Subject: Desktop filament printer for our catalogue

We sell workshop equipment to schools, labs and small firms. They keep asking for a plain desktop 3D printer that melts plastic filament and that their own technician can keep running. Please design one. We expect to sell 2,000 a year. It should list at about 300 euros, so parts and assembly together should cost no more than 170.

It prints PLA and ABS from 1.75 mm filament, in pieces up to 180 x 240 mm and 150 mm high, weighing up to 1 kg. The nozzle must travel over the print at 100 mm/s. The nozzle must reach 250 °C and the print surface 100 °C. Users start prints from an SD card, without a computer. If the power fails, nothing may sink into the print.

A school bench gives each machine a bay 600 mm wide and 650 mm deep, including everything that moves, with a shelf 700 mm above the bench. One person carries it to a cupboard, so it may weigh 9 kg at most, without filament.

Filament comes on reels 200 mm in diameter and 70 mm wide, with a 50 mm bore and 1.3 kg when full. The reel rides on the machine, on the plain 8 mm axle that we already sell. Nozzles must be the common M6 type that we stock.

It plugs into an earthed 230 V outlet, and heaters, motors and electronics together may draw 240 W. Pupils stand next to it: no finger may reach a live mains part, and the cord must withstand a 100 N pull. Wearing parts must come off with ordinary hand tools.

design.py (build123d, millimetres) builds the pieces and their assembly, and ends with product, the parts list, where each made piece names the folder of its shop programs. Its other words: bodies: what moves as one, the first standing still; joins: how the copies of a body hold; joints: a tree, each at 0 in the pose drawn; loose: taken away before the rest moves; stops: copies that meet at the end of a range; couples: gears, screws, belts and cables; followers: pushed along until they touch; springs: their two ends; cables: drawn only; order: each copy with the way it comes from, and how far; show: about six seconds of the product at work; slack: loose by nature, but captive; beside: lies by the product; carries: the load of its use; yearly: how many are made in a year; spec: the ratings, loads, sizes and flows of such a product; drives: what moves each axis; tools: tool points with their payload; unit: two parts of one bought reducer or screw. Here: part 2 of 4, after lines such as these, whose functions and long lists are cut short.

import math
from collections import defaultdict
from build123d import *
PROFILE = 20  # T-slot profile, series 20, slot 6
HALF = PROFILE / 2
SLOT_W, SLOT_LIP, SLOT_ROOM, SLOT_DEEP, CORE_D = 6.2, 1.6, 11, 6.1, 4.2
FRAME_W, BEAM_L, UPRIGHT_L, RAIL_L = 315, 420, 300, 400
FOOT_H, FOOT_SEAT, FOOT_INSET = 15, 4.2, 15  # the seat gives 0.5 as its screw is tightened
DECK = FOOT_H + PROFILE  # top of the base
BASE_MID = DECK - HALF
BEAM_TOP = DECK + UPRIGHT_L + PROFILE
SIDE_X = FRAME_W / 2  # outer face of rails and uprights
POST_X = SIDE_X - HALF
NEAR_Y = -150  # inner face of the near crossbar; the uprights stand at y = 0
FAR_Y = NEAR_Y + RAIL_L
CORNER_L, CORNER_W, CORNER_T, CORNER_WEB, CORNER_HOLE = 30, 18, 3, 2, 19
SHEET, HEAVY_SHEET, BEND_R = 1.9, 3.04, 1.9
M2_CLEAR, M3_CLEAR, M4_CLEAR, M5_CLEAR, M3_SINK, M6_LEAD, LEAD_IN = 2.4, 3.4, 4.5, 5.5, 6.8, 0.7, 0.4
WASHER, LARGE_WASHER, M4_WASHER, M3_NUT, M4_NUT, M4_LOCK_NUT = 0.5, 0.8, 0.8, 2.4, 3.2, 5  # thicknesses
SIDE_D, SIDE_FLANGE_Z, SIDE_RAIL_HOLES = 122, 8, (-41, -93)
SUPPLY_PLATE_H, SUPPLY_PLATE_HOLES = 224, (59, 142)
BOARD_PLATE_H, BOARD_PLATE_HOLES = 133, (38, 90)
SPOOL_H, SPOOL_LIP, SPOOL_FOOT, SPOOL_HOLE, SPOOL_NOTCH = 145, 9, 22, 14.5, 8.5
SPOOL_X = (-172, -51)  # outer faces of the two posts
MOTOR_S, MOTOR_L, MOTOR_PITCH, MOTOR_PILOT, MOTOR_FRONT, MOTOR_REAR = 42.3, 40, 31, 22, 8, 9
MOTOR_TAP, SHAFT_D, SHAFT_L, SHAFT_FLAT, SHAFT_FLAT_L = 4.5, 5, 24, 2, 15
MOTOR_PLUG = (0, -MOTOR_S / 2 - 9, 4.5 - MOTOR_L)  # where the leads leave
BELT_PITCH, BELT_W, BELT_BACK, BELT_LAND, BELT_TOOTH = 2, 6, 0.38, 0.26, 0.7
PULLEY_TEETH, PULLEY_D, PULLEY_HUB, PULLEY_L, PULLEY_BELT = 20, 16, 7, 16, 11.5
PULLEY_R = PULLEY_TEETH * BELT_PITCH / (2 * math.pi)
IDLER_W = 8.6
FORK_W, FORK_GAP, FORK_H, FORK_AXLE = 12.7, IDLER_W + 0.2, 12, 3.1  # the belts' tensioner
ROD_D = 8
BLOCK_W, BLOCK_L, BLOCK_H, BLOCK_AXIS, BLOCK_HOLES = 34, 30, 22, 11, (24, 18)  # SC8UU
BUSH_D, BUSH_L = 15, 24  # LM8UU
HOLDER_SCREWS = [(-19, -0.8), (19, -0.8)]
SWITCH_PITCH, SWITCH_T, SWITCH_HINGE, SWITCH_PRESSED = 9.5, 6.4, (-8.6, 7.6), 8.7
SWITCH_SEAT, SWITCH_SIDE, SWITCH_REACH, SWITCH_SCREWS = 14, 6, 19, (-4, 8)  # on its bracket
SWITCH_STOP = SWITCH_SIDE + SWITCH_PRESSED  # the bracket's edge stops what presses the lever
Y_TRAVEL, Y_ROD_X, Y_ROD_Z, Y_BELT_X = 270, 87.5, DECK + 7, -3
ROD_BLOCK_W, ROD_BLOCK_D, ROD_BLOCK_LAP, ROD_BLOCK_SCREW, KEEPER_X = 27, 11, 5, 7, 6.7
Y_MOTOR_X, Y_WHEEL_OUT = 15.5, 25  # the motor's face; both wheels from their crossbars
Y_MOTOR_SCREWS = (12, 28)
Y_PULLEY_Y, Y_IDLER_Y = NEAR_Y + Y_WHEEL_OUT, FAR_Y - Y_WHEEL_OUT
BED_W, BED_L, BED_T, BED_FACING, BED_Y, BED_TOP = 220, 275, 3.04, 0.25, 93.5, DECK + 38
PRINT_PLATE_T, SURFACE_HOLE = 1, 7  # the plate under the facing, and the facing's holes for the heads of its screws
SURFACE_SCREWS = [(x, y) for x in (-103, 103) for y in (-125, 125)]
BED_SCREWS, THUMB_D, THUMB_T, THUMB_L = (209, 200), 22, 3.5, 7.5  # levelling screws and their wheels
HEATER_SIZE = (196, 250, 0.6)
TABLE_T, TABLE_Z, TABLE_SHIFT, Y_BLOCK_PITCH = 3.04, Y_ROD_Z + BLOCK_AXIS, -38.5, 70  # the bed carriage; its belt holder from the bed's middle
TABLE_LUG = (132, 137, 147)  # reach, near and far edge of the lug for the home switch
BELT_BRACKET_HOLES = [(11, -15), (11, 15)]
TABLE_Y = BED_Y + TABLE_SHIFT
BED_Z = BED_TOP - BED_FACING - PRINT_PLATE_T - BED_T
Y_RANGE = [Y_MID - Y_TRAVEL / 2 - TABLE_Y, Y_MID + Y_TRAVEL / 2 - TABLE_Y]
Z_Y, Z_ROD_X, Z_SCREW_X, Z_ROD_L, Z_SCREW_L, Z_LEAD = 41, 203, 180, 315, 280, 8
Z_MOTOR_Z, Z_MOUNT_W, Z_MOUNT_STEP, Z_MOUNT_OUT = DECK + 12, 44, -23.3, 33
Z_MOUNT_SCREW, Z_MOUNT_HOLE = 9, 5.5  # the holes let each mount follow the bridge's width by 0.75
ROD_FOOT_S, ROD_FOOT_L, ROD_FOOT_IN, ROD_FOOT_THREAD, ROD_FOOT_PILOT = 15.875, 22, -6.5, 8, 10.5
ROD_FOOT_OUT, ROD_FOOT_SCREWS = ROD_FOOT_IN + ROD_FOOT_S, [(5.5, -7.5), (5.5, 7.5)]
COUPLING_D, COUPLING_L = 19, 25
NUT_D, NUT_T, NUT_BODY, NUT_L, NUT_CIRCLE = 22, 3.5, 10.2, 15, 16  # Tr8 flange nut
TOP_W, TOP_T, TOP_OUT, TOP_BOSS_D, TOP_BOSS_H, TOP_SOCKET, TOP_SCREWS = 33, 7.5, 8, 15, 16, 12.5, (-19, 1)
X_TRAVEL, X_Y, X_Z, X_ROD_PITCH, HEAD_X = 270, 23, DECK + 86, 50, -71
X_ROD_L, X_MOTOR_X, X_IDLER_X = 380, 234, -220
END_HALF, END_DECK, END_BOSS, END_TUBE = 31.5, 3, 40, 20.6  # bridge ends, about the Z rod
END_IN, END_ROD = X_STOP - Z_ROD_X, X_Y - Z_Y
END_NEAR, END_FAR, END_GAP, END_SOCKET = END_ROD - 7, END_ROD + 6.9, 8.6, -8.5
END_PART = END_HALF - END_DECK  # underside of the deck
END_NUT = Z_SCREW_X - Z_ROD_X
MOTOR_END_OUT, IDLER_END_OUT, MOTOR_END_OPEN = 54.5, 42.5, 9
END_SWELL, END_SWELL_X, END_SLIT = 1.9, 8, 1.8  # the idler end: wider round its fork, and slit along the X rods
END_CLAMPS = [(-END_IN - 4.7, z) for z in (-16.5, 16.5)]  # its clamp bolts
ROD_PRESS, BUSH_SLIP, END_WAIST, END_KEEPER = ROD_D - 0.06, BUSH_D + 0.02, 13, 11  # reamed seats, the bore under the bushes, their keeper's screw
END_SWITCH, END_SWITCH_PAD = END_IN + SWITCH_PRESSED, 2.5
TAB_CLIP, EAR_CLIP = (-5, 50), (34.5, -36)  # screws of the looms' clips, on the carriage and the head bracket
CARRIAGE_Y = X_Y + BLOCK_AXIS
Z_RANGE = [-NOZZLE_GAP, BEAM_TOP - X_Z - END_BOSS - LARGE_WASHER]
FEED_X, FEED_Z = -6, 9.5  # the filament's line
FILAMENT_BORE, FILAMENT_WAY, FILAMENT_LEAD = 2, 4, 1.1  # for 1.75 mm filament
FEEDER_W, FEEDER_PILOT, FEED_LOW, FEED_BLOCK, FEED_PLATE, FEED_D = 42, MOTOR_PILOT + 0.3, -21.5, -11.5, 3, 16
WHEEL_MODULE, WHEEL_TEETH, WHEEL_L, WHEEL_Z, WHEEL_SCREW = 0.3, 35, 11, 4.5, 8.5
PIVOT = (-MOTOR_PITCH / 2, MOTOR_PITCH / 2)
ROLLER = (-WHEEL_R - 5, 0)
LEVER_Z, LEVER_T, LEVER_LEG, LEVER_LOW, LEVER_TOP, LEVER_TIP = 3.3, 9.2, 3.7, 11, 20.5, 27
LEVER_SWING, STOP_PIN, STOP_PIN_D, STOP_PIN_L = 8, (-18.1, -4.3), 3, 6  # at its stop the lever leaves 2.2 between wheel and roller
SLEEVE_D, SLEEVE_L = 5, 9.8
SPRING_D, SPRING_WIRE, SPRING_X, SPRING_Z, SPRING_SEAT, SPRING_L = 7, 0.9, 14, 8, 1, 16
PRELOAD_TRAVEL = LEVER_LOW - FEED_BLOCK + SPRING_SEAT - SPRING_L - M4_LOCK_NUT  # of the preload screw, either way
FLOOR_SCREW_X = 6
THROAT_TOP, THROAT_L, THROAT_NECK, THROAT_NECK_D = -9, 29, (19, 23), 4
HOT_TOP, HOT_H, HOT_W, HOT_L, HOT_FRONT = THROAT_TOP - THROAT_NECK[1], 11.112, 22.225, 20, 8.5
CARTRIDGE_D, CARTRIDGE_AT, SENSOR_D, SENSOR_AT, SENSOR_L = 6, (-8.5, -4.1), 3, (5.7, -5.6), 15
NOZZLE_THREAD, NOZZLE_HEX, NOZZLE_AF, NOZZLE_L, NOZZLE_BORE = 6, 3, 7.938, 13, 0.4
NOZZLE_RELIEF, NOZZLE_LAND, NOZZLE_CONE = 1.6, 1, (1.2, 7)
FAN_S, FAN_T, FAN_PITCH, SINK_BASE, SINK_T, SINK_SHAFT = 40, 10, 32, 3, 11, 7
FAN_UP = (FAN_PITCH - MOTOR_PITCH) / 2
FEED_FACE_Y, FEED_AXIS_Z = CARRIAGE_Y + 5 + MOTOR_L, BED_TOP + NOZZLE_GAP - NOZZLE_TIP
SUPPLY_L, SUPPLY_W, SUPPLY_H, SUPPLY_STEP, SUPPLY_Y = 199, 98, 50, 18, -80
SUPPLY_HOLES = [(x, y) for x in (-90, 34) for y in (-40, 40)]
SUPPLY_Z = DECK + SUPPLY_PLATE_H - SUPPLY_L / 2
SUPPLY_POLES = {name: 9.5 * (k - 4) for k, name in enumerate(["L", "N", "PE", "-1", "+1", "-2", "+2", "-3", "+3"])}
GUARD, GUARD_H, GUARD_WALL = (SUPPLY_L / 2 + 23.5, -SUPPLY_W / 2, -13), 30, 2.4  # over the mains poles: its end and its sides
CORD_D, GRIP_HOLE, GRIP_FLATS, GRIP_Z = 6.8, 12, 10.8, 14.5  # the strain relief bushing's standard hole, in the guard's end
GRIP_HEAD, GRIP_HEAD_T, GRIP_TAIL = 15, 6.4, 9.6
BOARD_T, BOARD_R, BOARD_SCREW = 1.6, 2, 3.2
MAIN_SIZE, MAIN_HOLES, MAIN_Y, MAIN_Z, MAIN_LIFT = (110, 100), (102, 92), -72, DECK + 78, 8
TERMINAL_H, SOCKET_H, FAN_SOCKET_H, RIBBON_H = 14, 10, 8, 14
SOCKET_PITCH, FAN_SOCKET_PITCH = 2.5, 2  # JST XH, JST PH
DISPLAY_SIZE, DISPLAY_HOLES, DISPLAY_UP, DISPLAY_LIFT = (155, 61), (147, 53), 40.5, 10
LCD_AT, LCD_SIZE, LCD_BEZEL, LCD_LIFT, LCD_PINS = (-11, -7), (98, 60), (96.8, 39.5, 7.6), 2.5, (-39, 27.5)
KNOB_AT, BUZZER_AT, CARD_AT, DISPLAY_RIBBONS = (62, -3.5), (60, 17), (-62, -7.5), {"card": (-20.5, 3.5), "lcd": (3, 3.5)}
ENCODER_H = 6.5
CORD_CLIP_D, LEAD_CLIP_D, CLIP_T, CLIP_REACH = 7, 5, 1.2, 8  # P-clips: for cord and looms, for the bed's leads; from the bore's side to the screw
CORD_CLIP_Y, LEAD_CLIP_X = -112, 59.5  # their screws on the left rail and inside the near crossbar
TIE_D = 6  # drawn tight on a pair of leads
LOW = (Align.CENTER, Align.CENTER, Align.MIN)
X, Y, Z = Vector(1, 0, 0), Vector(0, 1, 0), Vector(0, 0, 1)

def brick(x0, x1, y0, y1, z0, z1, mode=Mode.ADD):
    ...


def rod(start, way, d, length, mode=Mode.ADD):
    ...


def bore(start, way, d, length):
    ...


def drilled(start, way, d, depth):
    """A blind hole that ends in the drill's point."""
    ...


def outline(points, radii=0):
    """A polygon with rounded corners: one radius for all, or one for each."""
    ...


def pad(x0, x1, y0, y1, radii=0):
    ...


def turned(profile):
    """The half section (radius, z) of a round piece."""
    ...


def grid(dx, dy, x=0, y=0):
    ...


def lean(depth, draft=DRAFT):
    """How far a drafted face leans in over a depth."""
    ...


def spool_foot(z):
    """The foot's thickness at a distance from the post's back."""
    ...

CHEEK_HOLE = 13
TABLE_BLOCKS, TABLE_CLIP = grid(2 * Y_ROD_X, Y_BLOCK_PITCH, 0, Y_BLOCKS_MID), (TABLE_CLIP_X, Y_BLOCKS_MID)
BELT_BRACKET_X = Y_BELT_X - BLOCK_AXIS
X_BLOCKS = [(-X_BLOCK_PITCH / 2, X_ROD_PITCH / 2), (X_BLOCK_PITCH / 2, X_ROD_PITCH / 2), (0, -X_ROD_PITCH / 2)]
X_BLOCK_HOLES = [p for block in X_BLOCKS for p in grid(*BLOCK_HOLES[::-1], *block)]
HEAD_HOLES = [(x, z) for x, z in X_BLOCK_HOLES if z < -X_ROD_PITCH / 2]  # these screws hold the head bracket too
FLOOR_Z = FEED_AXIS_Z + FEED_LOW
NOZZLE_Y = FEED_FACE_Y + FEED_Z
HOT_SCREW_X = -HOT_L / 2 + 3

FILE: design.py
def make_nozzle():
    """MK8 nozzle, M6, for 1.75 mm filament; z = 0 seals on the throat."""
    hex_top, hex_low, root = -NOZZLE_THREAD, -NOZZLE_THREAD - NOZZLE_HEX, 3 - M6_LEAD
    tip, cone = (d / 2 for d in NOZZLE_CONE)
    with BuildPart() as nozzle:
        with BuildSketch(Plane.XY.offset(hex_low)):
            RegularPolygon(NOZZLE_AF / 2, 6, major_radius=False)
        extrude(amount=NOZZLE_HEX)
        revolve(turned([(0, 0), (root, 0), (3, -M6_LEAD), (3, hex_top + NOZZLE_RELIEF), (root, hex_top + NOZZLE_RELIEF), (root, hex_top), (cone, hex_top), (cone, hex_low), (tip, -NOZZLE_L), (0, -NOZZLE_L)]), Axis.Z)
        drilled((0, 0, 0), -Z, FILAMENT_BORE, NOZZLE_L - NOZZLE_LAND - 0.3 * FILAMENT_BORE)
        bore((0, 0, 0), -Z, NOZZLE_BORE, NOZZLE_L)
    return nozzle.part


def sink_section():
    """(z, x) of the heat sink's profile; the long screws pass between the outer fins."""
    points = [(0, FAN_S / 2), (0, -FAN_S / 2)]
    for x in (-19.4, -12.4, -8.4, -4.4, 4.4, 8.4, 12.4, 19.4):
        points += [(SINK_BASE, x - 0.6), (SINK_T, x - 0.6), (SINK_T, x + 0.6), (SINK_BASE, x + 0.6)]
    return points[:2] + points[3:-1]


def make_heat_sink():
    with BuildPart() as sink:
        extrude(Plane.ZX.offset(FAN_UP - FAN_S / 2) * outline(sink_section()), FAN_S)
        bore((0, 0, 0), Z, SINK_SHAFT, SINK_BASE)  # clears the motor's shaft
        for s in (-1, 1):
            bore((s * MOTOR_PITCH / 2, -MOTOR_PITCH / 2, 0), Z, M3_CLEAR, SINK_BASE)
    return sink.part


# ======== Circuit boards

def bare_board(size, holes):
    with BuildPart() as board:
        with BuildSketch():
            RectangleRounded(*size, BOARD_R)
            with Locations(*grid(*holes)):
                Circle(BOARD_SCREW / 2, mode=Mode.SUBTRACT)
        extrude(amount=BOARD_T)
    return board.part


def make_main_board():
    return bare_board(MAIN_SIZE, MAIN_HOLES)


def make_display_board():
    with BuildPart() as board:
        add(bare_board(DISPLAY_SIZE, DISPLAY_HOLES))
        with BuildSketch():  # for the encoder's lugs and the card socket's peg
            with Locations(*[(KNOB_AT[0] + s * 5.6, KNOB_AT[1] + 0.25) for s in (-1, 1)]):
                SlotOverall(2.8, 1.5, rotation=90)
            with Locations((CARD_AT[0] + 8.8, CARD_AT[1] + 9.5)):
                Circle(0.8)
        extrude(amount=BOARD_T, mode=Mode.SUBTRACT)
    return board.part


# ======== Bought: fasteners

def socket(top, flats, depth):
    with BuildSketch(Plane.XY.offset(top)) as key:
        RegularPolygon(flats / 2, 6, major_radius=False)
    extrude(key.sketch, -depth, mode=Mode.SUBTRACT)


def shank(d, length):
    return [(0, -length), (0.38 * d, -length), (d / 2, 0.12 * d - length)]


def button_screw(d, length):
    """ISO 7380."""
    r, k = 0.95 * d, 0.55 * d
    with BuildPart() as screw:
        with BuildSketch(Plane.XZ):
            with BuildLine():
                Polyline((0.4 * d, k), (0, k), *shank(d, length), (d / 2, 0), (r, 0), (r, 0.15 * k))
                RadiusArc((0.4 * d, k), (r, 0.15 * k), d)
            make_face()
        revolve(axis=Axis.Z)
        socket(k, (d + 1) / 2, 0.6 * k)
    return screw.part


def cap_screw(d, length):
    """ISO 4762."""
    r = {2: 1.9, 3: 2.75}[d]
    with BuildPart() as screw:
        revolve(turned([*shank(d, length), (d / 2, 0), (r, 0), (r, 0.9 * d), (0.9 * r, d), (0, d)]), Axis.Z)
        socket(d, d - 0.5, 0.55 * d)
    return screw.part


def sunk_screw(length):
    """ISO 10642, M3."""
    with BuildPart() as screw:
        revolve(turned([*shank(3, length), (1.5, -1.86), (3.36, 0), (0, 0)]), Axis.Z)
        socket(0, 2, 1.3)
    return screw.part


def set_screw(length):
    """ISO 4026, M3."""
    with BuildPart() as screw:
        revolve(turned([*shank(3, length), (1.5, 0), (0, 0)]), Axis.Z)
        socket(0, 1.5, 1.5)
    return screw.part


def make_slot_screw():
    """ISO 7380 M4 x 8 with a captive washer, whose face is z = 0."""
    with BuildPart() as screw:
        with Locations((0, 0, LARGE_WASHER)):
            add(button_screw(4, 8))
        rod((0, 0, 0), Z, 9, LARGE_WASHER)
    return screw.part


def tapping_screw(d, length):
    r, k = 0.95 * d, 0.83 * d
    with BuildPart() as screw:
        revolve(turned([(0, -length), (0.1 * d, -length), (d / 2, 0.8 * d - length), (d / 2, 0), (r, 0), (r, 0.58 * k), (0.65 * r, k), (0, k)]), Axis.Z)
        for x, y in ((0.5 * d, 0.1 * d), (0.1 * d, 0.5 * d)):
            brick(-x, x, -y, y, 0.45 * k, k, Mode.SUBTRACT)
    return screw.part


def hexagon(d, flats, height, collar=0):
    """Nuts and standoffs."""
    with BuildPart() as nut:
        with BuildSketch():
            RegularPolygon(flats / 2, 6, major_radius=False)
        extrude(amount=height)
        if collar:
            rod((0, 0, height), Z, flats - 0.3, collar)
        bore((0, 0, 0), Z, d, height + collar)
    return nut.part


def ring(inside, outside, length):
    with BuildPart() as part:
        rod((0, 0, 0), Z, outside, length)
        bore((0, 0, 0), Z, inside, length)
    return part.part


def make_thumb_nut():
    """Levelling wheel, M3; its face is z = 0."""
    with BuildPart() as nut:
        with BuildSketch():
            Circle(THUMB_D / 2)
            with PolarLocations(THUMB_D / 2 + 0.3, 24):
                Circle(0.9, mode=Mode.SUBTRACT)
        extrude(amount=THUMB_T)
        rod((0, 0, 0), Z, 6, THUMB_L)
        bore((0, 0, 0), Z, 3, THUMB_L)
    return nut.part


def make_stop_pin():
    """ISO 2338."""
    with BuildPart() as dowel:
        rod((0, 0, 0), Z, STOP_PIN_D, STOP_PIN_L)
        chamfer(dowel.edges().filter_by(GeomType.CIRCLE), 0.3)
    return dowel.part


def make_slot_nut():
    """Hammer nut, slot 6; its shoulders lie on z = 0, the slot runs along x."""
    with BuildPart() as nut:
        extrude(Plane.YZ * outline([(-5, 0), (-5, -2.1), (-4, -3.1), (4, -3.1), (5, -2.1), (5, 0)]), 2.9, both=True)
        extrude(pad(-2.9, 2.9, -2.9, 2.9, (2.6, 0, 2.6, 0)), 1.3)
        bore((0, 0, -3.1), Z, 4, 4.4)
    return nut.part


def make_foot():
    with BuildPart() as foot:
        revolve(Plane.XZ * outline([(2.15, 0), (10, 0), (8.5, -FOOT_H), (4.5, -FOOT_H), (4.5, -FOOT_SEAT), (2.15, -FOOT_SEAT)], (0, 0, 1.5, 0, 0, 0)), Axis.Z)
    return foot.part


# ======== Bought: guides and drives

def shaft(length):
    with BuildPart() as bar:
        rod((0, 0, 0), Z, ROD_D, length)
        chamfer(bar.edges().filter_by(GeomType.CIRCLE), 0.5)
    return bar.part


def make_bearing_block():
    """SC8UU: the seat is z = 0, the rod runs along y."""
    with BuildPart() as block:
        half = [(BLOCK_W / 2, 0), (BLOCK_W / 2, 18), (6.8, 18), (5.2, BLOCK_H)]
        extrude(Plane.XZ * outline(half + [(-x, z) for x, z in half[::-1]], (0.5, 1, 0, 1, 1, 0, 1, 0.5)), BLOCK_L / 2, both=True)
        bore((0, -BLOCK_L / 2, BLOCK_AXIS), Y, ROD_D + 0.04, BLOCK_L)
        for s in (-1, 1):
            bore((0, s * BUSH_L / 2, BLOCK_AXIS), Y * s, BUSH_D, 3)
        for x, y in grid(*BLOCK_HOLES):
            bore((x, y, 0), Z, 3.4, BLOCK_H)
            bore((x, y, 0), Z, 4, 9)
    return block.part


def make_ball_bush():
    with BuildPart() as bush:
        add(ring(ROD_D + 0.04, BUSH_D, BUSH_L))
        chamfer(bush.edges().filter_by(GeomType.CIRCLE).sort_by(SortBy.RADIUS)[-2:], 0.3)
    return bush.part


def motor_slice(top, length, corner):
    extrude(Plane.XY.offset(top) * outline([(sx * u, sy * v) for sx, sy, turn in ((1, 1, 1), (-1, 1, -1), (-1, -1, 1), (1, -1, -1))
                                            for u, v in [(MOTOR_S / 2, MOTOR_S / 2 - corner), (MOTOR_S / 2 - corner, MOTOR_S / 2)][::turn]]), -length)


def sunk_head(at, way, d):
    """A cross-head screw in its recess, on a bought unit."""
    bore(at, way, d, 1.8)
    rod(Vector(at) + way * 0.3, way, d - 0.8, 1.5)
    with Locations(Plane(at, z_dir=way)):
        for length, width in ((0.55 * d, 0.7), (0.7, 0.55 * d)):
            Box(length, width, 1.3, align=LOW, mode=Mode.SUBTRACT)


def make_motor_caps():
    """The front face is z = 0, the shaft points to +z, the leads leave at -y."""
    with BuildPart() as caps:
        motor_slice(0, MOTOR_FRONT, 4)
        motor_slice(MOTOR_REAR - MOTOR_L, MOTOR_REAR, 4)
        rod((0, 0, 0), Z, MOTOR_PILOT, 2)
        bore((0, 0, 2), -Z, SHAFT_D + 0.2, MOTOR_FRONT + 1)
        bore((0, 0, -MOTOR_L), Z, 8, 2)
        rod((0, 0, 0.5 - MOTOR_L), Z, SHAFT_D, 1.5)  # the shaft's tail
        for x, y in grid(MOTOR_PITCH, MOTOR_PITCH):
            bore((x, y, 0), -Z, 3, MOTOR_TAP)
            sunk_head((x, y, -MOTOR_L), Z, 5.6)
    return caps.part


def make_motor_stator():
    with BuildPart() as stator:
        motor_slice(-MOTOR_FRONT, MOTOR_L - MOTOR_FRONT - MOTOR_REAR, 5.5)
    return stator.part


def make_motor_plug():
    _, y, z = MOTOR_PLUG
    with BuildPart() as plug:
        brick(-8, 8, -MOTOR_S / 2 - 5, -MOTOR_S / 2, z - 3.5, z + 3.5)
        brick(-6.9, 6.9, y, -MOTOR_S / 2 - 5, z - 2.2, z + 2.2)
    return plug.part


def make_motor_shaft():
    with BuildPart() as spindle:
        rod((0, 0, 1.2 - MOTOR_FRONT), Z, SHAFT_D, SHAFT_L + MOTOR_FRONT - 1.2)
        chamfer(spindle.edges().group_by(Axis.Z)[-1], 0.3)
        brick(-3, 3, SHAFT_FLAT, 3, SHAFT_L - SHAFT_FLAT_L, SHAFT_L, Mode.SUBTRACT)
    return spindle.part


def pulley_teeth():
    """GT2, a groove on the x axis."""
    tip = PULLEY_R - BELT_LAND
    groove = [(tip, -0.34), (tip - 0.75, -0.25), (tip - 0.75, 0.25), (tip, 0.34)]  # radius, pitches from its middle
    return outline([(r * math.cos(a), r * math.sin(a)) for k in range(PULLEY_TEETH) for r, w in groove for a in [2 * math.pi * (k + w) / PULLEY_TEETH]])


def make_pulley():
    with BuildPart() as pulley:
        rod((0, 0, 0), Z, PULLEY_D, PULLEY_HUB + 1)
        extrude(Plane.XY.offset(PULLEY_HUB + 1) * pulley_teeth(), PULLEY_L - PULLEY_HUB - 2)
        rod((0, 0, PULLEY_L - 1), Z, PULLEY_D, 1)
        bore((0, 0, 0), Z, SHAFT_D + 0.02, PULLEY_L)
        for way in (X, Y):
            bore((0, 0, PULLEY_HUB / 2), way, 3, PULLEY_D)
    return pulley.part


def make_idler_wheel():
    with BuildPart() as wheel:
        extrude(pulley_teeth(), 3.3, both=True)
        for s in (-1, 1):
            rod((0, 0, s * 3.3), Z * s, PULLEY_D, 0.8)
        bore((0, 0, -5), Z, 5.3, 10)
    return wheel.part


def make_idler_hub():
    with BuildPart() as hub:
        rod((0, 0, -IDLER_W / 2), Z, 5.2, IDLER_W)
        bore((0, 0, -IDLER_W / 2), Z, 3.02, IDLER_W)
    return hub.part


def belt(span):
    """Round two wheels on z, at x = 0 and span. Its ends lie in the holder; drawn as one loop."""
    arc = math.pi * PULLEY_R

    def point(s, out):
        r, s = PULLEY_R + out, s % (2 * span + 2 * arc)
        if s < span:
            return s, -r
        if s < span + arc:
            return span + r * math.sin((s - span) / PULLEY_R), -r * math.cos((s - span) / PULLEY_R)
        if s < 2 * span + arc:
            return 2 * span + arc - s, r
        return -r * math.sin((s - 2 * span - arc) / PULLEY_R), r * math.cos((s - 2 * span - arc) / PULLEY_R)

    tooth = [(-0.6, -BELT_LAND), (-0.35, -BELT_LAND - BELT_TOOTH), (0.35, -BELT_LAND - BELT_TOOTH), (0.6, -BELT_LAND)]
    inside = [point(k * BELT_PITCH + u, out) for k in range(round(2 * (span + arc) / BELT_PITCH)) for u, out in tooth]
    with BuildSketch() as back:
        with Locations((span / 2, 0)):
            SlotCenterToCenter(span, 2 * (PULLEY_R + BELT_BACK))
    with BuildPart() as loop:
        extrude(Plane.XY.offset(-BELT_W / 2) * Face(back.sketch.wire(), [Wire.make_polygon(inside)]), BELT_W, dir=Z)
    return loop.part


COUPLING_SCREWS = ((4, SHAFT_FLAT, 6), (COUPLING_L - 4, ROD_D / 2, 5))  # height, tip from the axis, length


def make_coupling():
    """Beam coupling, bored 5 below and 8 above; its helical cut is drawn as slits."""
    with BuildPart() as coupling:
        add(ring(SHAFT_D + 0.02, COUPLING_D, COUPLING_L))
        bore((0, 0, 8), Z, ROD_D + 0.02, COUPLING_L)
        for k in range(4):
            brick(-10, 10, 5 * (-1) ** k, -10 * (-1) ** k, 9.2 + 2 * k, 9.8 + 2 * k, Mode.SUBTRACT)
        for z, _, _ in COUPLING_SCREWS:
            bore((0, 0, z), Y, 3, COUPLING_D)
    return coupling.part


def make_lead_nut():
    """The flange's seat is z = 0; the body hangs below."""
    with BuildPart() as nut:
        rod((0, 0, 1.5), -Z, NUT_BODY, NUT_L)
        rod((0, 0, 0), -Z, NUT_D, NUT_T)
        bore((0, 0, 1.5), -Z, ROD_D + 0.1, NUT_L)
        with PolarLocations(NUT_CIRCLE / 2, 4):
            Hole(1.5)
    return nut.part


def make_roller_outer():
    with BuildPart() as outer:
        revolve(turned([(2.65, 0.3), (4.2, 0.3), (4.2, 0), (5, 0), (5, 4), (4.2, 4), (4.2, 3.7), (2.65, 3.7)]), Axis.Z)
    return outer.part


# ======== Bought: electrics

def make_switch_case():
    """Its side lies on z = 0, the origin between the two holes; the lever is at +y, hinged at -x."""
    with BuildPart() as case:
        extrude(pad(-9.9, 9.9, -2.9, 7.3, 0.4), SWITCH_T)
        for s in (-1, 1):
            bore((s * SWITCH_PITCH / 2, 0, 0), Z, 2.35, SWITCH_T)
        brick(-3.95, -1.05, 4.5, 7.3, 2.15, 4.25, Mode.SUBTRACT)
        bore((*SWITCH_HINGE, 1.3), Z, 1.3, 3.8)
    return case.part


def make_switch_terminals():
    with BuildPart() as tabs:
        for x in (-8, 0.8, 8):
            brick(x - 0.25, x + 0.25, -9.3, -2.9, 1.6, 4.8)
    return tabs.part


def make_switch_lever():
    with BuildPart() as lever:
        extrude(Plane(Location((*SWITCH_HINGE, 1.4), (0, 0, 12.5))) * pad(0, 16, -0.15, 0.15), 3.6)
        rod((*SWITCH_HINGE, 1.4), Z, 1.2, 3.6)
        rod((-2.5, 6.3, SWITCH_T / 2), Y, 2, 2.55)
    return lever.part


def make_fan_frame():
    """40 mm fan; it blows toward -z."""
    with BuildPart() as frame:
        with BuildSketch():
            RectangleRounded(FAN_S, FAN_S, 3.4)
            Circle(18.7, mode=Mode.SUBTRACT)
            with Locations(*grid(FAN_PITCH, FAN_PITCH)):
                Circle(2.1, mode=Mode.SUBTRACT)
        extrude(amount=FAN_T)
        with BuildSketch():
            Circle(10.5)
            with PolarLocations(14.5, 3, 90):
                Rectangle(9.4, 3.5)
        extrude(amount=2)
    return frame.part


def make_fan_rotor():
    with BuildPart() as rotor:
        rod((0, 0, 2.4), Z, 21, 7.1)
        with PolarLocations(13.9, 7):
            with Locations((0, 0, 6)):
                Box(7.8, 8, 0.8, rotation=(45, 0, 0))
    return rotor.part


BLOWER_R, BLOWER_T, BLOWER_INLET, BLOWER_LEADS = 35, 12, 38, -8
BLOWER_EARS, BLOWER_EAR_D = [(-28, -25), (28, 25)], 9


def blower_outline():
    with BuildSketch() as scroll:
        Circle(BLOWER_R)
        add(pad(-26, 44, -BLOWER_R - 1, 0, (4, 0, 0, 0)))
        add(pad(0, 44, 0, 14))
    return scroll.sketch


def make_blower_case():
    with BuildPart() as case:
        extrude(blower_outline(), BLOWER_T - 0.6)
        for at in BLOWER_EARS:
            rod((*at, 0), Z, BLOWER_EAR_D, BLOWER_T - 0.6)
            bore((*at, 0), Z, 4.3, BLOWER_T)
        brick(BLOWER_LEADS - 2, BLOWER_LEADS + 2, BLOWER_R - 5, BLOWER_R, 5, BLOWER_T, Mode.SUBTRACT)
        bore((0, 0, 1.5), Z, 2 * BLOWER_R - 4, BLOWER_T)
        brick(0, 44, 1 - BLOWER_R, 12, 1.5, BLOWER_T, Mode.SUBTRACT)
    return case.part


def make_blower_cover():
    with BuildPart() as cover:
        with BuildSketch(Plane.XY.offset(BLOWER_T - 0.6)):
            add(blower_outline())
            Circle(BLOWER_INLET / 2, mode=Mode.SUBTRACT)
            Circle(11)
            with PolarLocations(15, 3, 20):
                Rectangle(10, 6)
            with Locations(*BLOWER_EARS):
                Circle(BLOWER_EAR_D / 2 + 0.5, mode=Mode.SUBTRACT)
            with Locations((BLOWER_LEADS, BLOWER_R)):
                Rectangle(4, 8, mode=Mode.SUBTRACT)
        extrude(amount=0.6)
        with BuildSketch(Plane.XY.offset(BLOWER_T)):  # stiffening bead
            with Locations((19, 4 - BLOWER_R)):
                SlotOverall(38, 3)
        extrude(amount=0.6, taper=45)
    return cover.part


def make_blower_wheel():
    with BuildPart() as wheel:
        rod((0, 0, 1.5), Z, 22, 9.5)
        rod((0, 0, 2), Z, 54, 1)
        with PolarLocations(22, 17):
            with Locations((0, 0, 6.5)):
                Box(10, 0.8, 8, rotation=(0, 0, 25))
    return wheel.part


SUPPLY_END = SUPPLY_L / 2 - SUPPLY_STEP


def make_supply_case():
    """The base is z = 0, the terminals are at +x."""
    w = SUPPLY_W / 2
    with BuildPart() as case:
        brick(-SUPPLY_L / 2, SUPPLY_L / 2, -w, w, 0, SUPPLY_H)
        brick(SUPPLY_END, SUPPLY_L / 2, -w, w - 1.5, 8, SUPPLY_H, Mode.SUBTRACT)
        brick(-SUPPLY_L / 2, 3 - SUPPLY_L / 2, 1.5 - w, w - 1.5, 1.5, SUPPLY_H - 1.5, Mode.SUBTRACT)
        bore((3 - SUPPLY_L / 2, 0, 22), X, 4, 2)
        for x, y in SUPPLY_HOLES:
            bore((x, y, 0), Z, 3, 5)
        for x, z in ((-71, 44), (-58, 27), (-5, 27), (73, 42)):
            sunk_head((x, w, z), -Y, 5.6)
        for x, z in ((-74, 9), (77, 22)):
            bore((x, w, z), -Y, 3, 1.5)  # tapped holes in the side
        with Locations((-8, 0, SUPPLY_H)):
            with GridLocations(11, 27, 14, 3):
                Box(4, 21, 3, mode=Mode.SUBTRACT)  # vents
    return case.part


def make_supply_terminals():
    with BuildPart() as strip:
        brick(SUPPLY_END, SUPPLY_L / 2 - 2, -44, 44, 8, 26)
        for y in SUPPLY_POLES.values():
            brick(SUPPLY_END + 3, SUPPLY_L / 2, y - 4, y + 4, 18, 26, Mode.SUBTRACT)
            rod((SUPPLY_END + 8, y, 18), Z, 6.5, 3)
    return strip.part


def make_supply_cover():
    with BuildPart() as cover:
        brick(SUPPLY_END, SUPPLY_L / 2, -44, 44, 26, 27.2)
    return cover.part


PLUG_CORD = Vector(math.cos(math.radians(20)), 0, math.sin(math.radians(20)))
PLUG_NECK = Vector(0, 0, 27) + PLUG_CORD * 52


def make_mains_plug():
    """CEE 7/7, angled; the pins point to -z."""
    with BuildPart() as plug:
        revolve(Plane.XZ * outline([(0, 0), (18.4, 0), (18.4, 17.5), (19.5, 17.5), (17, 36), (0, 36)], (0, 1, 0, 0, 6, 0)), Axis.Z)
        with Locations(Plane((0, 0, 27), z_dir=PLUG_CORD)):
            Cone(8.5, 5, 52, align=LOW)
        for s in (-1, 1):
            brick(-4.5, 4.5, s * 15.2, s * 20, 0, 17.5, Mode.SUBTRACT)
    return plug.part


def make_mains_pins():
    with BuildPart() as pins:
        for s in (-1, 1):
            rod((s * 9.5, 0, 0), -Z, 4.8, 19)
            brick(-2, 2, s * 15.2, s * 16, 1, 17)
    return pins.part


RING_T, RING_AXIS, RING_END = 0.75, 1.65, 17


def make_ring_terminal():
    """The wire leaves along +x."""
    with BuildPart() as terminal:
        rod((0, 0, 0), Z, 8, RING_T)
        brick(0, 6.8, -1.4, 1.4, 0, RING_T)
        rod((6.2, 0, RING_AXIS), X, 2 * RING_AXIS, 4.8)
        bore((0, 0, 0), Z, 4.3, RING_T)
    return terminal.part


def make_ring_sleeve():
    with BuildPart() as sleeve:
        rod((7, 0, RING_AXIS), X, 4.3, RING_END - 7)
        bore((7, 0, RING_AXIS), X, 2 * RING_AXIS, RING_END - 7)
    return sleeve.part


def p_clip(d):
    """The cord runs along y, the screw is at the origin."""
    r, reach = d / 2 + CLIP_T, d / 2 + CLIP_REACH
    with BuildPart() as clip:
        extrude(pad(-reach, 5, -5, 5, (0, 4, 4, 0)), 2 * CLIP_T)
        rod((-reach, -5, r), Y, 2 * r, 10)
        bore((-reach, -5, r), Y, d, 10)
        bore((0, 0, 0), Z, M4_CLEAR, 2 * CLIP_T)
    return clip.part


def make_cord_grip():
    """Strain relief bushing. Its head stands on z = 0; the hole forces its halves shut, and their ridges crank the cord."""
    r, neck = GRIP_HOLE / 2, GUARD_WALL + 0.1
    with BuildPart() as grip:
        revolve(turned([(0, 0), (r - 0.1, 0), (r - 0.1, -neck), (r + 0.5, -neck), (r - 0.9, -GRIP_TAIL), (0, -GRIP_TAIL)]), Axis.Z)
        Box(2 * GRIP_HOLE, GRIP_FLATS - 0.2, 2 * GRIP_TAIL, mode=Mode.INTERSECT)
        with BuildSketch():
            Circle(GRIP_HEAD / 2)
            Rectangle(GRIP_HEAD, GRIP_FLATS + 2.4, mode=Mode.INTERSECT)
        extrude(amount=GRIP_HEAD_T)
        for y, z0, z1 in ((0.5, -GRIP_TAIL, -4), (-0.5, -4, 2), (0.5, 2, GRIP_HEAD_T)):
            bore((0, y, z0), Z, CORD_D, z1 - z0)
        brick(-GRIP_HOLE, GRIP_HOLE, -0.15, 0.15, -GRIP_TAIL, 0, Mode.SUBTRACT)
        brick(-GRIP_HEAD, 0, -0.15, 0.15, 0, GRIP_HEAD_T, Mode.SUBTRACT)  # the head's other side is the hinge
    return grip.part


def make_cable_tie():
    """Cut flush; the wires run along z."""
    with BuildPart() as tie:
        rod((0, 0, -1.25), Z, TIE_D + 2, 2.5)
        extrude(pad(TIE_D / 2 + 0.2, TIE_D / 2 + 3.8, -2.5, 2.5, 0.6), 2.35, both=True)
        bore((0, 0, -1.25), Z, TIE_D, 2.5)
    return tie.part


def make_bed_heater():
    with BuildPart() as heater:
        extrude(pad(-HEATER_SIZE[0] / 2, HEATER_SIZE[0] / 2, -HEATER_SIZE[1] / 2, HEATER_SIZE[1] / 2, 5), -HEATER_SIZE[2])
        brick(8, 32, -HEATER_SIZE[1] / 2, 20 - HEATER_SIZE[1] / 2, -6, 0)  # potted lead exit
    return heater.part


def plain(d, length):
    with BuildPart() as part:
        rod((0, 0, 0), Z, d, length)
    return part.part


def make_terminal():
    with BuildPart() as block:
        extrude(pad(-6, 6, -4.3, 4.3, 0.5), TERMINAL_H)
        for s in (-1, 1):
            bore((s * 2.54, 0, TERMINAL_H), -Z, 3.4, 4)
            bore((s * 2.54, 4.3, 8), -Y, 3.4, 1.5)
    return block.part


def connector(poles):
    """JST XH header with its plug; two ribs key it."""
    w = SOCKET_PITCH * poles / 2 + 1.2
    with BuildPart() as pair:
        brick(-w, w, -2.9, 2.9, 0, 7)
        brick(0.8 - w, w - 0.8, -2.1, 2.1, 7, SOCKET_H)
        for s in (-1, 1):
            brick(s * (w - 2.4), s * (w - 1.6), -2.9, -2.1, 7, SOCKET_H - 1)
    return pair.part


def make_fan_connector():
    """JST PH header with its plug, two poles in the origin's row; a rib keys it."""
    with BuildPart() as pair:
        brick(-2.95, 2.95, -2.8, 1.7, 0, 6)
        brick(-2.9, 2.9, -2.3, 1.2, 6, FAN_SOCKET_H)
        brick(-0.5, 0.5, 1.2, 1.7, 6, FAN_SOCKET_H - 1)
    return pair.part


def make_ribbon_connector():
    """Keyed 2 x 5 box header with its plug."""
    with BuildPart() as pair:
        brick(-10.2, 10.2, -4.4, 4.4, 0, 9)
        brick(-8.7, 8.7, -3, 3, 9, RIBBON_H + 2)
        brick(-2, 2, 3, 4.4, 9, 11)
    return pair.part


def make_lcd_board():
    """LCD 2004; its front is z = 0."""
    with BuildPart() as board:
        with BuildSketch():
            Rectangle(*LCD_SIZE)
            with Locations(*grid(93, 55)):
                Circle(1.5, mode=Mode.SUBTRACT)
        extrude(amount=-BOARD_T)
    return board.part


def make_lcd_header():
    with BuildPart() as header:
        brick(LCD_PINS[0] - 1.27, LCD_PINS[0] + 15.5 * 2.54, LCD_PINS[1] - 1.27, LCD_PINS[1] + 1.27, -BOARD_T - LCD_LIFT, -BOARD_T)
    return header.part


def make_lcd_bezel():
    with BuildPart() as bezel:
        Box(*LCD_BEZEL, align=LOW)
        Box(77, 25.2, LCD_BEZEL[2], align=LOW, mode=Mode.SUBTRACT)
    return bezel.part


def make_lcd_screen():
    with BuildPart() as screen:
        Box(77, 25.2, LCD_BEZEL[2] - 0.5, align=LOW)
    return screen.part


def make_card_socket():
    with BuildPart() as shell:
        brick(-14, 14, -14, 14, 0, 3)
        brick(-7, 14, -12.1, 12.1, 0.5, 2.7, Mode.SUBTRACT)
    return shell.part


def make_card():
    with BuildPart() as card:
        extrude(Plane.XY.offset(0.55) * outline([(-7, -12), (25, -12), (25, 12), (-3, 12), (-7, 8)], (0, 1, 1, 0, 0)), 2.1)
    return card.part


def make_encoder_body():
    """EC11; the top of its body is z = 0."""
    with BuildPart() as body:
        extrude(pad(-6, 6, -6.6, 6.6, 0.8), -ENCODER_H)
        rod((0, 0, 0), Z, 7, 7)
        bore((0, 0, -3), Z, 5.1, 10)
    return body.part


def make_encoder_shaft():
    with BuildPart() as spindle:
        revolve(turned([(0, -2.4), (2.5, -2.4), (2.5, 7.5), (3, 7.5), (3, 20), (0, 20)]), Axis.Z)
        brick(-3, 3, 1.5, 3, 10, 20, Mode.SUBTRACT)
    return spindle.part


def make_knob():
    with BuildPart() as knob:
        with BuildSketch():
            Circle(7.5)
            with PolarLocations(7.75, 18):
                Circle(0.9, mode=Mode.SUBTRACT)
        extrude(amount=16)
        bore((0, 0, 0), Z, 12, 2.5)
        with BuildSketch():
            Circle(3)
            with Locations((0, 4.5)):
                Rectangle(6, 6, mode=Mode.SUBTRACT)
        extrude(amount=13, mode=Mode.SUBTRACT)
    return knob.part


# ======== Where each copy lies

PLACES = defaultdict(list)


def frame(origin, z=Z, x=None):
    return Plane(origin=origin, x_dir=x, z_dir=z).location


def place(piece, *where):
    """Notes copies of a piece, and gives their names."""
    first = len(PLACES[piece])
    PLACES[piece] += where
    return [f"{piece}-{first + k + 1}" for k in range(len(where))]


def where(copy):
    piece, _, number = copy.rpartition("-")
    return PLACES[piece][int(number) - 1]


def spot(location, *point):
    return (location * Pos(*point)).position


def way(location, axis=Z):
    return spot(location, *axis) - location.position


def on(location, points, z, out=Z):
    """Seats for screws at points of a piece's xy plane."""
    return [location * frame((x, y, z), out) for x, y in points]


SLOT_NUTS = defaultdict(list)  # by member; hammer nuts go in on their screws and turn as these tighten, here they are slid in first


def bolt(screw, member, along, grip, *seats):
    """Screws into slot nuts; a seat is (a point on the profile's face over its slot, the face's normal)."""
    SLOT_NUTS[member] += place("Slot nut", *[frame(Vector(p) - n * SLOT_LIP, n, along) for p, n in seats])
    return place(screw, *[frame(Vector(p) + n * grip, n) for p, n in seats])


def motor(at, turn=0):
    return place("Motor caps", at) + place("Motor stator", at) + place("Motor plug", at), place("Motor shaft", at * Rot(0, 0, turn))


def pulley(at, hub, out):
    """On a motor's shaft, its hub's end at that height; one set screw bears on the flat."""
    seat = at * frame((0, 0, hub), Z * out, X * out)
    screws = [seat * frame(Vector(0, 0, PULLEY_HUB / 2) + n * (tip + 5), n) for n, tip in ((Y, SHAFT_FLAT), (X, SHAFT_D / 2))]
    return place("Pulley", seat), place("M3x5 set screw", *screws)


def idler(at):
    """In its fork, whose base lies toward +x."""
    return place("Idler wheel", at), place("Idler hub", at), place("Idler fork", at)


def jack(at, screw, seat):
    """The screw that draws an idler's fork, and its washer on a seat so far from the axle. It carries the belt's pull only, 50 to 90 N."""
    return place("M4 washer", at * frame((seat, 0, 0), X)), place(screw, at * frame((seat + M4_WASHER, 0, 0), X))


def through_bolt(screw, near, far):
    """Screw and lock nut on large washers, from a seat on each side."""
    return place("Large washer", near, far), place(screw, near * Pos(0, 0, LARGE_WASHER)), place("M3 lock nut", far * Pos(0, 0, LARGE_WASHER))


def switch(at):
    return place("Switch case", at) + place("Switch terminals", at), place("Switch lever", at)


def tie(points, k):
    """Round the wires between one of their points and the next, its head on top."""
    a, b = Vector(points[k]), Vector(points[k + 1])
    along = (b - a).normalized()
    return place("Cable tie", frame((a + b) / 2, along, Z - along * along.Z))


def loom_clip(at, screw, sheet, clip="Cord clip"):
    """A P-clip on a sheet, with its screw and nut."""
    return place(clip, at), place(screw, at * frame((0, 0, -sheet), -Z)), place("M4 lock nut", at * Pos(0, 0, 2 * CLIP_T))


SIDES = (-1, 1)
MOTOR_HOLES, SWITCH_HOLES = grid(MOTOR_PITCH, MOTOR_PITCH), [(s * SWITCH_PITCH / 2, 0) for s in SIDES]

# Frame
crossbars = place("Crossbar", *[frame((-SIDE_X, y, BASE_MID), X, Z) for y in (NEAR_Y - HALF, FAR_Y + HALF)])
rails = place("Base rail", *[frame((s * POST_X, NEAR_Y, BASE_MID), Y, Z) for s in SIDES])
uprights = place("Upright", *[frame((s * POST_X, 0, DECK), Z, X) for s in SIDES])
upright_screws = place("M5x35 screw", *[frame((s * POST_X, 0, FOOT_H), -Z) for s in SIDES])
beam = place("Top beam", frame((-BEAM_L / 2, 0, BEAM_TOP - HALF), X, Z))


def corner(apex, a, b, member_a, member_b):
    """A corner bracket whose legs run along a and b, on those two members."""
    apex = Vector(apex)
    return (place("Corner bracket", frame(apex, a + b, a - b)),
            bolt("M4x8 screw", member_a, a, CORNER_T, (apex + a * CORNER_HOLE, b)) + bolt("M4x8 screw", member_b, b, CORNER_T, (apex + b * CORNER_HOLE, a)))


base_corners = [corner((s * (SIDE_X - PROFILE), y, BASE_MID), X * -s, Y * t, bar, "rails") for s in SIDES for y, t, bar in ((NEAR_Y, 1, "near"), (FAR_Y, -1, "far"))]
top_corners = [corner((s * SIDE_X, 0, BEAM_TOP - PROFILE), X * s, -Z, "beam", "uprights") for s in SIDES]
FEET = [(s * POST_X, y, FOOT_H) for s in SIDES for y in (NEAR_Y + FOOT_INSET, FAR_Y - FOOT_INSET)]
feet = place("Foot", *[Pos(p) for p in FEET])
foot_screws = bolt("M4x8 screw", "rails", Y, FOOT_SEAT, *[(p, -Z) for p in FEET])
supply_plate = place("Supply plate", Pos(-SIDE_X, -HALF, DECK))
board_plate = place("Board plate", Pos(SIDE_X, -HALF, DECK))

side_screws = (bolt("Slot screw", "rails", Y, SHEET, *[((s * POST_X, y - HALF, DECK), Z) for s in SIDES for y in SIDE_RAIL_HOLES])
               + bolt("Slot screw", "uprights", Z, SHEET, *[((s * POST_X, -HALF, DECK + z), -Y) for s, holes in zip(SIDES, (SUPPLY_PLATE_HOLES, BOARD_PLATE_HOLES)) for z in holes]))
spool_posts = place("Spool post", *[frame((x, 0, BEAM_TOP), X * -s, Y * -s) for s, x in zip(SIDES, SPOOL_X)])
spool_screws = bolt("M4x10 screw", "beam", X, spool_foot(SPOOL_HOLE - 3.8), *[((x - s * SPOOL_HOLE, 0, BEAM_TOP), Z) for s, x in zip(SIDES, SPOOL_X)])

# Y axis
ROD_BLOCKS = [frame((s * Y_ROD_X, y + ROD_BLOCK_D, Y_ROD_Z), -Y, X) for y in (NEAR_Y, FAR_Y + PROFILE) for s in SIDES]
rod_blocks = place("Rod block", *ROD_BLOCKS)
rod_block_screws = [name for at, bar in zip(ROD_BLOCKS, ("near", "near", "far", "far"))
                    for name in bolt("M4x8 screw", bar, X, 3, *[(spot(at, s * ROD_BLOCK_SCREW, BASE_MID - Y_ROD_Z, ROD_BLOCK_D), -way(at)) for s in SIDES])]
keeper_washers = place("Large washer", *[at * Pos(KEEPER_X, 0, ROD_BLOCK_D + ROD_BLOCK_LAP) for at in ROD_BLOCKS[:2]], *[at * frame((KEEPER_X, 0, 0), -Z) for at in ROD_BLOCKS[2:]])
keepers = place("Tapping screw", *[where(name) * Pos(0, 0, LARGE_WASHER) for name in keeper_washers])
y_rods = place("Y rod", *[frame((s * Y_ROD_X, NEAR_Y - ROD_BLOCK_LAP, Y_ROD_Z), Y) for s in SIDES])
y_bracket = place("Y motor bracket", frame((Y_MOTOR_X, NEAR_Y, BASE_MID), Y, -X))
y_bracket_screws = bolt("Slot screw", "near", X, SHEET, *[((Y_MOTOR_X - x, NEAR_Y, BASE_MID), Y) for x in Y_MOTOR_SCREWS])
Y_MOTOR = frame((Y_MOTOR_X, Y_PULLEY_Y, BASE_MID), -X, -Z)
y_motor, y_shaft = motor(Y_MOTOR)
y_pulley, y_pulley_screws = pulley(Y_MOTOR, Y_MOTOR_X - Y_BELT_X - PULLEY_BELT, 1)
y_motor_screws = place("M3x5 screw", *on(Y_MOTOR, MOTOR_HOLES, SHEET))
cheeks = place("Idler cheek", *[frame((Y_BELT_X + s * FORK_W / 2, FAR_Y, BASE_MID), -Y, X * s) for s in SIDES])
cheek_screws = bolt("Slot screw", "far", X, SHEET, *[((Y_BELT_X + s * (FORK_W / 2 + CHEEK_HOLE), FAR_Y, BASE_MID), -Y) for s in SIDES])
Y_IDLER = frame((Y_BELT_X, Y_IDLER_Y, BASE_MID), X, Y)
y_idler, y_hub, y_fork = idler(Y_IDLER)
y_jack_washer, y_jack = jack(Y_IDLER, "M4x35 screw", Y_WHEEL_OUT + PROFILE)
y_axle = place("M3x25 screw", Y_IDLER * Pos(0, 0, FORK_W / 2 + SHEET))
y_axle_nut = place("M3 lock nut", Y_IDLER * frame((0, 0, -FORK_W / 2 - SHEET), -Z))
y_belt = place("Y belt", frame((Y_BELT_X, Y_PULLEY_Y, BASE_MID), X, Y))

TABLE = Pos(0, BED_Y, TABLE_Z)
table = place("Bed carriage", TABLE)
y_blocks = place("Bearing block", *[TABLE * frame((x, y, 0), -Z, X) for x, y in TABLE_BLOCKS])
y_block_screws = place("M4x10 screw", *on(TABLE, [p for block in TABLE_BLOCKS for p in grid(*BLOCK_HOLES, *block)], TABLE_T))
BELT_BRACKET = frame((BELT_BRACKET_X, TABLE_Y, TABLE_Z), -Z, -X)
belt_bracket = place("Belt bracket", BELT_BRACKET)
belt_bracket_screws = place("M4x12 screw", *on(BELT_BRACKET, BELT_BRACKET_HOLES, -TABLE_T, -Z))
belt_bracket_nuts = place("M4 lock nut", *on(BELT_BRACKET, BELT_BRACKET_HOLES, SHEET))
Y_HOLDER = frame((BELT_BRACKET_X, TABLE_Y, BASE_MID), X, -Y)
y_holder = place("Belt holder", Y_HOLDER)
y_holder_screws = place("Tapping screw", *on(Y_HOLDER, HOLDER_SCREWS, -SHEET, -Z))
BED = Pos(0, BED_Y, BED_Z)
bed_plate, bed_heater = place("Bed plate", BED), place("Bed heater", BED)
print_plate = place("Print plate", BED * Pos(0, 0, BED_T))
bed_facing = place("Bed facing", BED * Pos(0, 0, BED_T + PRINT_PLATE_T))
surface_screws = place("M3x5 screw", *on(BED, SURFACE_SCREWS, BED_T + PRINT_PLATE_T))
bed_springs = place("Bed spring", *on(TABLE, grid(*BED_SCREWS), TABLE_T))
bed_screws = place("M3x30 sunk screw", *on(BED, grid(*BED_SCREWS), BED_T - 0.04))
bed_nuts = place("M3 nut", *on(BED, grid(*BED_SCREWS), 0, -Z))  # lock the screws, whose heads lie under the print plate
bed_washers = place("M3 washer", *on(BED, grid(*BED_SCREWS), -M3_NUT, -Z))
thumb_nuts = place("Thumb nut", *on(TABLE, grid(*BED_SCREWS), 0, -Z))
BED_CLIP, BAR_CLIP = TABLE * frame((*TABLE_CLIP, 0), -Z, X), frame((LEAD_CLIP_X, NEAR_Y, BASE_MID), Y, -X)  # the bed's leads roll in a loop between these two
bed_clip = loom_clip(BED_CLIP, "M4x12 screw", TABLE_T, "Lead clip")
bar_clip, bar_clip_screw = place("Lead clip", BAR_CLIP), bolt("M4x8 screw", "near", X, 2 * CLIP_T, (BAR_CLIP.position, Y))

Y_SWITCH_BRACKET = frame((POST_X - SWITCH_REACH, BED_Y + Y_RANGE[0] + TABLE_LUG[1] - SWITCH_STOP, DECK), Z, X)
Z_SWITCH_BRACKET = frame((-SIDE_X, SWITCH_REACH, X_Z - END_HALF + Z_RANGE[0] - SWITCH_STOP), -X, -Y)
SWITCH_ON_BRACKET = frame((0, SWITCH_SIDE, SWITCH_SEAT), -X, Z)
switch_brackets = place("Switch bracket", Y_SWITCH_BRACKET, Z_SWITCH_BRACKET)
switch_bracket_screws = [name for at, member, along in ((Y_SWITCH_BRACKET, "rails", Y), (Z_SWITCH_BRACKET, "uprights", Z))
                         for name in bolt("Slot screw", member, along, SHEET, *[(spot(at, SWITCH_REACH, y, 0), way(at)) for y in SWITCH_SCREWS])]
Y_SWITCH, Z_SWITCH = Y_SWITCH_BRACKET * SWITCH_ON_BRACKET, Z_SWITCH_BRACKET * SWITCH_ON_BRACKET
(y_switch, y_lever), (z_switch, z_lever) = switch(Y_SWITCH), switch(Z_SWITCH)
y_switch_screws, z_switch_screws = (place("M2x12 screw", *on(at, SWITCH_HOLES, SWITCH_T)) + place("M2 lock nut", *on(at, SWITCH_HOLES, -SHEET, -Z)) for at in (Y_SWITCH, Z_SWITCH))

# Z axis: left, right
Z_MOUNTS = [frame((s * Z_SCREW_X, Z_Y, Z_MOTOR_Z), Z, X * s) for s in SIDES]
Z_MOTORS = [frame((s * Z_SCREW_X, Z_Y, Z_MOTOR_Z), Z, X) for s in SIDES]
z_mounts = place("Z mount", *Z_MOUNTS)
z_mount_screws = bolt("Slot screw", "rails", Y, SHEET, *[((s * POST_X, Z_Y + t * Z_MOUNT_SCREW, DECK), Z) for s in SIDES for t in SIDES])
z_motors = [motor(at) for at in Z_MOTORS]
z_motor_screws = [place("M3x5 screw", *on(at, MOTOR_HOLES, SHEET)) for at in Z_MOTORS]
COUPLINGS = [at * Pos(0, 0, SHAFT_L - COUPLING_L / 2) for at in Z_MOTORS]
couplings = place("Coupling", *COUPLINGS)
coupling_screws = [[place(f"M3x{length} set screw", at * frame((0, tip + length, z), Y))[0] for z, tip, length in COUPLING_SCREWS] for at in COUPLINGS]
lead_screws = place("Lead screw", *[at * Pos(0, 0, SHAFT_L) for at in Z_MOTORS])
ROD_FEET = [at * Pos(-END_NUT, 0, SHEET) for at in Z_MOUNTS]
rod_feet, z_rods = place("Rod foot", *ROD_FEET), place("Z rod", *ROD_FEET)
rod_foot_screws = [place("M3x8 screw", *on(at, ROD_FOOT_SCREWS, -SHEET, -Z)) for at in ROD_FEET]
rod_set_screws = place("M3x6 set screw", *[at * frame((ROD_D / 2 + 6, 0, ROD_FOOT_S / 2), X) for at in ROD_FEET])
top_blocks = place("Left top block", Pos(-Z_ROD_X, Z_Y, BEAM_TOP)) + place("Right top block", Pos(Z_ROD_X, Z_Y, BEAM_TOP))
top_screws = bolt("M4x12 screw", "beam", X, TOP_T, *[((s * (Z_ROD_X + x), 0, BEAM_TOP), Z) for s in SIDES for x in TOP_SCREWS])

# Bridge
ENDS = [Pos(s * Z_ROD_X, Z_Y, X_Z) for s in SIDES]
ends = place("Idler end", ENDS[0]) + place("Motor end", ENDS[1])
low_bushes = place("Ball bush", *[at * Pos(0, 0, END_BOSS - 2 * BUSH_L) for at in ENDS])
high_bushes = place("Ball bush", *[at * Pos(0, 0, END_BOSS - BUSH_L) for at in ENDS])
bush_washers = place("Large washer", *[at * Pos(0, END_KEEPER, END_BOSS) for at in ENDS])
bush_screws = place("Tapping screw", *[where(name) * Pos(0, 0, LARGE_WASHER) for name in bush_washers])
LEAD_NUTS = [Pos(s * Z_SCREW_X, Z_Y, X_Z + END_PART) for s in SIDES]
lead_nuts = place("Lead nut", *LEAD_NUTS)
lead_nut_screws = [place("M3x6 screw", *on(at, [(s * NUT_CIRCLE / 2, 0) for s in SIDES], END_DECK)) for at in LEAD_NUTS]
x_rods = place("X rod", *[frame((-X_ROD_L / 2, X_Y, X_Z + s * X_ROD_PITCH / 2), X) for s in SIDES])
X_MOTOR = frame((X_MOTOR_X, Z_Y + END_NEAR, X_Z), Y, -X)
x_motor, x_shaft = motor(X_MOTOR)
x_pulley, x_pulley_screws = pulley(X_MOTOR, END_ROD - END_NEAR + PULLEY_BELT, -1)
x_motor_washers = place("M3 washer", *[X_MOTOR * Pos(u, v, END_ROD - END_GAP / 2 - END_NEAR - lean(END_PART - v)) for u, v in MOTOR_HOLES])
x_motor_screws = place("M3x6 screw", *[where(name) * Pos(0, 0, WASHER) for name in x_motor_washers])
X_IDLER = frame((X_IDLER_X, X_Y, X_Z), -Y, -X)
x_idler, x_hub, x_fork = idler(X_IDLER)
x_jack_washer, x_jack = jack(X_IDLER, "M4x16 screw", Z_ROD_X + IDLER_END_OUT - lean(END_PART - 1) + X_IDLER_X)
x_axle = through_bolt("M3x25 screw", X_IDLER * Pos(0, 0, END_ROD - END_NEAR + END_SWELL), X_IDLER * frame((0, 0, END_ROD - END_FAR - END_SWELL + lean(END_PART - 1)), -Z))
x_clamps = [through_bolt("M3x20 screw", ENDS[0] * frame((x, END_NEAR, z), -Y), ENDS[0] * frame((x, END_FAR - lean(END_PART - z - 1), z), Y)) for x, z in END_CLAMPS]
x_belt = place("X belt", frame((X_IDLER_X, X_Y, X_Z), -Y, X))
X_SWITCH = ENDS[1] * frame((END_SWITCH, END_ROD, END_HALF + END_SWITCH_PAD), Z, Y)
x_switch, x_lever = switch(X_SWITCH)
x_switch_screws = place("Small tapping screw", *on(X_SWITCH, SWITCH_HOLES, SWITCH_T))

# Head
CARRIAGE = frame((HEAD_X, CARRIAGE_Y, X_Z), -Y, X)  # on the blocks' seats, z toward them
carriage = place("Head carriage", CARRIAGE * Pos(0, 0, -SHEET))
x_blocks = place("Bearing block", *[CARRIAGE * frame((x, z, 0), Z, Y) for x, z in X_BLOCKS])
x_block_screws = place("M4x8 screw", *on(CARRIAGE, [p for p in X_BLOCK_HOLES if p not in HEAD_HOLES], -SHEET, -Z))
x_holder = place("Belt holder", CARRIAGE)
x_holder_screws = place("Tapping screw", *on(CARRIAGE, HOLDER_SCREWS, -SHEET, -Z))
HEAD_BRACKET = frame((HEAD_X, CARRIAGE_Y + SHEET, FLOOR_Z), -Z, Y)
head_bracket = place("Head bracket", HEAD_BRACKET)
head_bracket_screws = place("M4x12 screw", *on(CARRIAGE, HEAD_HOLES, -SHEET - HEAVY_SHEET, -Z))
MOTOR_CLIP, HEATER_CLIP = CARRIAGE * frame((*TAB_CLIP, -SHEET), -Z, X), HEAD_BRACKET * frame((*EAR_CLIP, HEAVY_SHEET), Z, -X)
motor_clip, heater_clip = loom_clip(MOTOR_CLIP, "M4x10 screw", SHEET), loom_clip(HEATER_CLIP, "M4x12 screw", HEAVY_SHEET)
FEED = frame((HEAD_X + FEED_X, FEED_FACE_Y, FEED_AXIS_Z), Y, -X)
E_MOTOR = FEED * Rot(0, 0, 180)
e_motor, e_shaft = motor(E_MOTOR, 180)
feeder_base = place("Feeder base", FEED)
base_screw = place("M3x6 sunk screw", FEED * Pos(-PIVOT[0], PIVOT[1], FEED_PLATE - 0.04))
floor_screw = place("M4x10 screw", FEED * frame((FLOOR_SCREW_X, FEED_LOW - HEAVY_SHEET, FEED_Z), -Y))
drive_wheel = place("Drive wheel", FEED * Pos(0, 0, WHEEL_Z))
wheel_screw = place("M3x3 set screw", FEED * frame((0, SHAFT_FLAT + 3, WHEEL_Z + WHEEL_SCREW), Y))
sleeve = place("Pivot sleeve", FEED * Pos(*PIVOT, FEED_PLATE))
pivot_screw = place("M3x16 screw", FEED * Pos(*PIVOT, FEED_PLATE + SLEEVE_L))
lever, stop_pin = place("Feeder lever", FEED * Pos(0, 0, LEVER_Z)), place("Stop pin", FEED * Pos(*STOP_PIN, 0))
ROLLER_AT = FEED * Pos(*ROLLER, FEED_Z - 2)
roller_washer = place("M3 washer", ROLLER_AT * Pos(0, 0, -WASHER))
roller_inner, roller_outer = place("Roller inner ring", ROLLER_AT), place("Roller outer ring", ROLLER_AT)
roller_screw = place("M3x8 screw", ROLLER_AT * Pos(0, 0, 4))
SPRING_AT = FEED * frame((SPRING_X, FEED_BLOCK - SPRING_SEAT, SPRING_Z), Y)
feeder_spring = place("Feeder spring", SPRING_AT)
preload_nut = place("M4 lock nut", SPRING_AT * frame((0, 0, SPRING_L + M4_LOCK_NUT), -Z))
preload_screw = place("M4x25 screw", FEED * frame((SPRING_X, LEVER_TOP + PRELOAD_TRAVEL, SPRING_Z), Y))
HOT = Pos(HEAD_X, NOZZLE_Y, FEED_AXIS_Z)
throat = place("Throat", HOT * Pos(0, 0, THROAT_TOP))
throat_nut = place("M6 thin nut", HOT * frame((0, 0, FEED_LOW - HEAVY_SHEET), -Z, Y))
nozzle = place("Nozzle", HOT * Pos(0, 0, THROAT_TOP - THROAT_L))
HOT_BLOCK = HOT * Pos(0, 0, HOT_TOP)
heater_block = place("Heater block", HOT_BLOCK)
cartridge = place("Cartridge", HOT_BLOCK * frame((-HOT_L / 2, *CARTRIDGE_AT), X))
sensor = place("Thermistor", HOT_BLOCK * frame((-HOT_L / 2, *SENSOR_AT), X))
hot_screws = place("M3x4 set screw", *[HOT_BLOCK * frame((HOT_SCREW_X, y, z - r - 4), -Z) for (y, z), r in ((CARTRIDGE_AT, CARTRIDGE_D / 2), (SENSOR_AT, SENSOR_D / 2))])
sink = place("Heat sink", FEED * Pos(0, 0, FEED_D))
FAN = FEED * Pos(0, FAN_UP, FEED_D + SINK_T)
fan, fan_rotor = place("Fan frame", FAN), place("Fan rotor", FAN)
fan_screws = place("M3x40 screw", *on(FEED, [(s * MOTOR_PITCH / 2, -MOTOR_PITCH / 2) for s in SIDES], FEED_D + SINK_T + FAN_T))

# Supply and main board
SUPPLY = frame((-SIDE_X, SUPPLY_Y, SUPPLY_Z), -X, -Z)
supply = place("Supply case", SUPPLY) + place("Supply terminals", SUPPLY) + place("Supply cover", SUPPLY)
supply_screws = place("M3x5 screw", *on(SUPPLY, SUPPLY_HOLES, -SHEET, -Z))
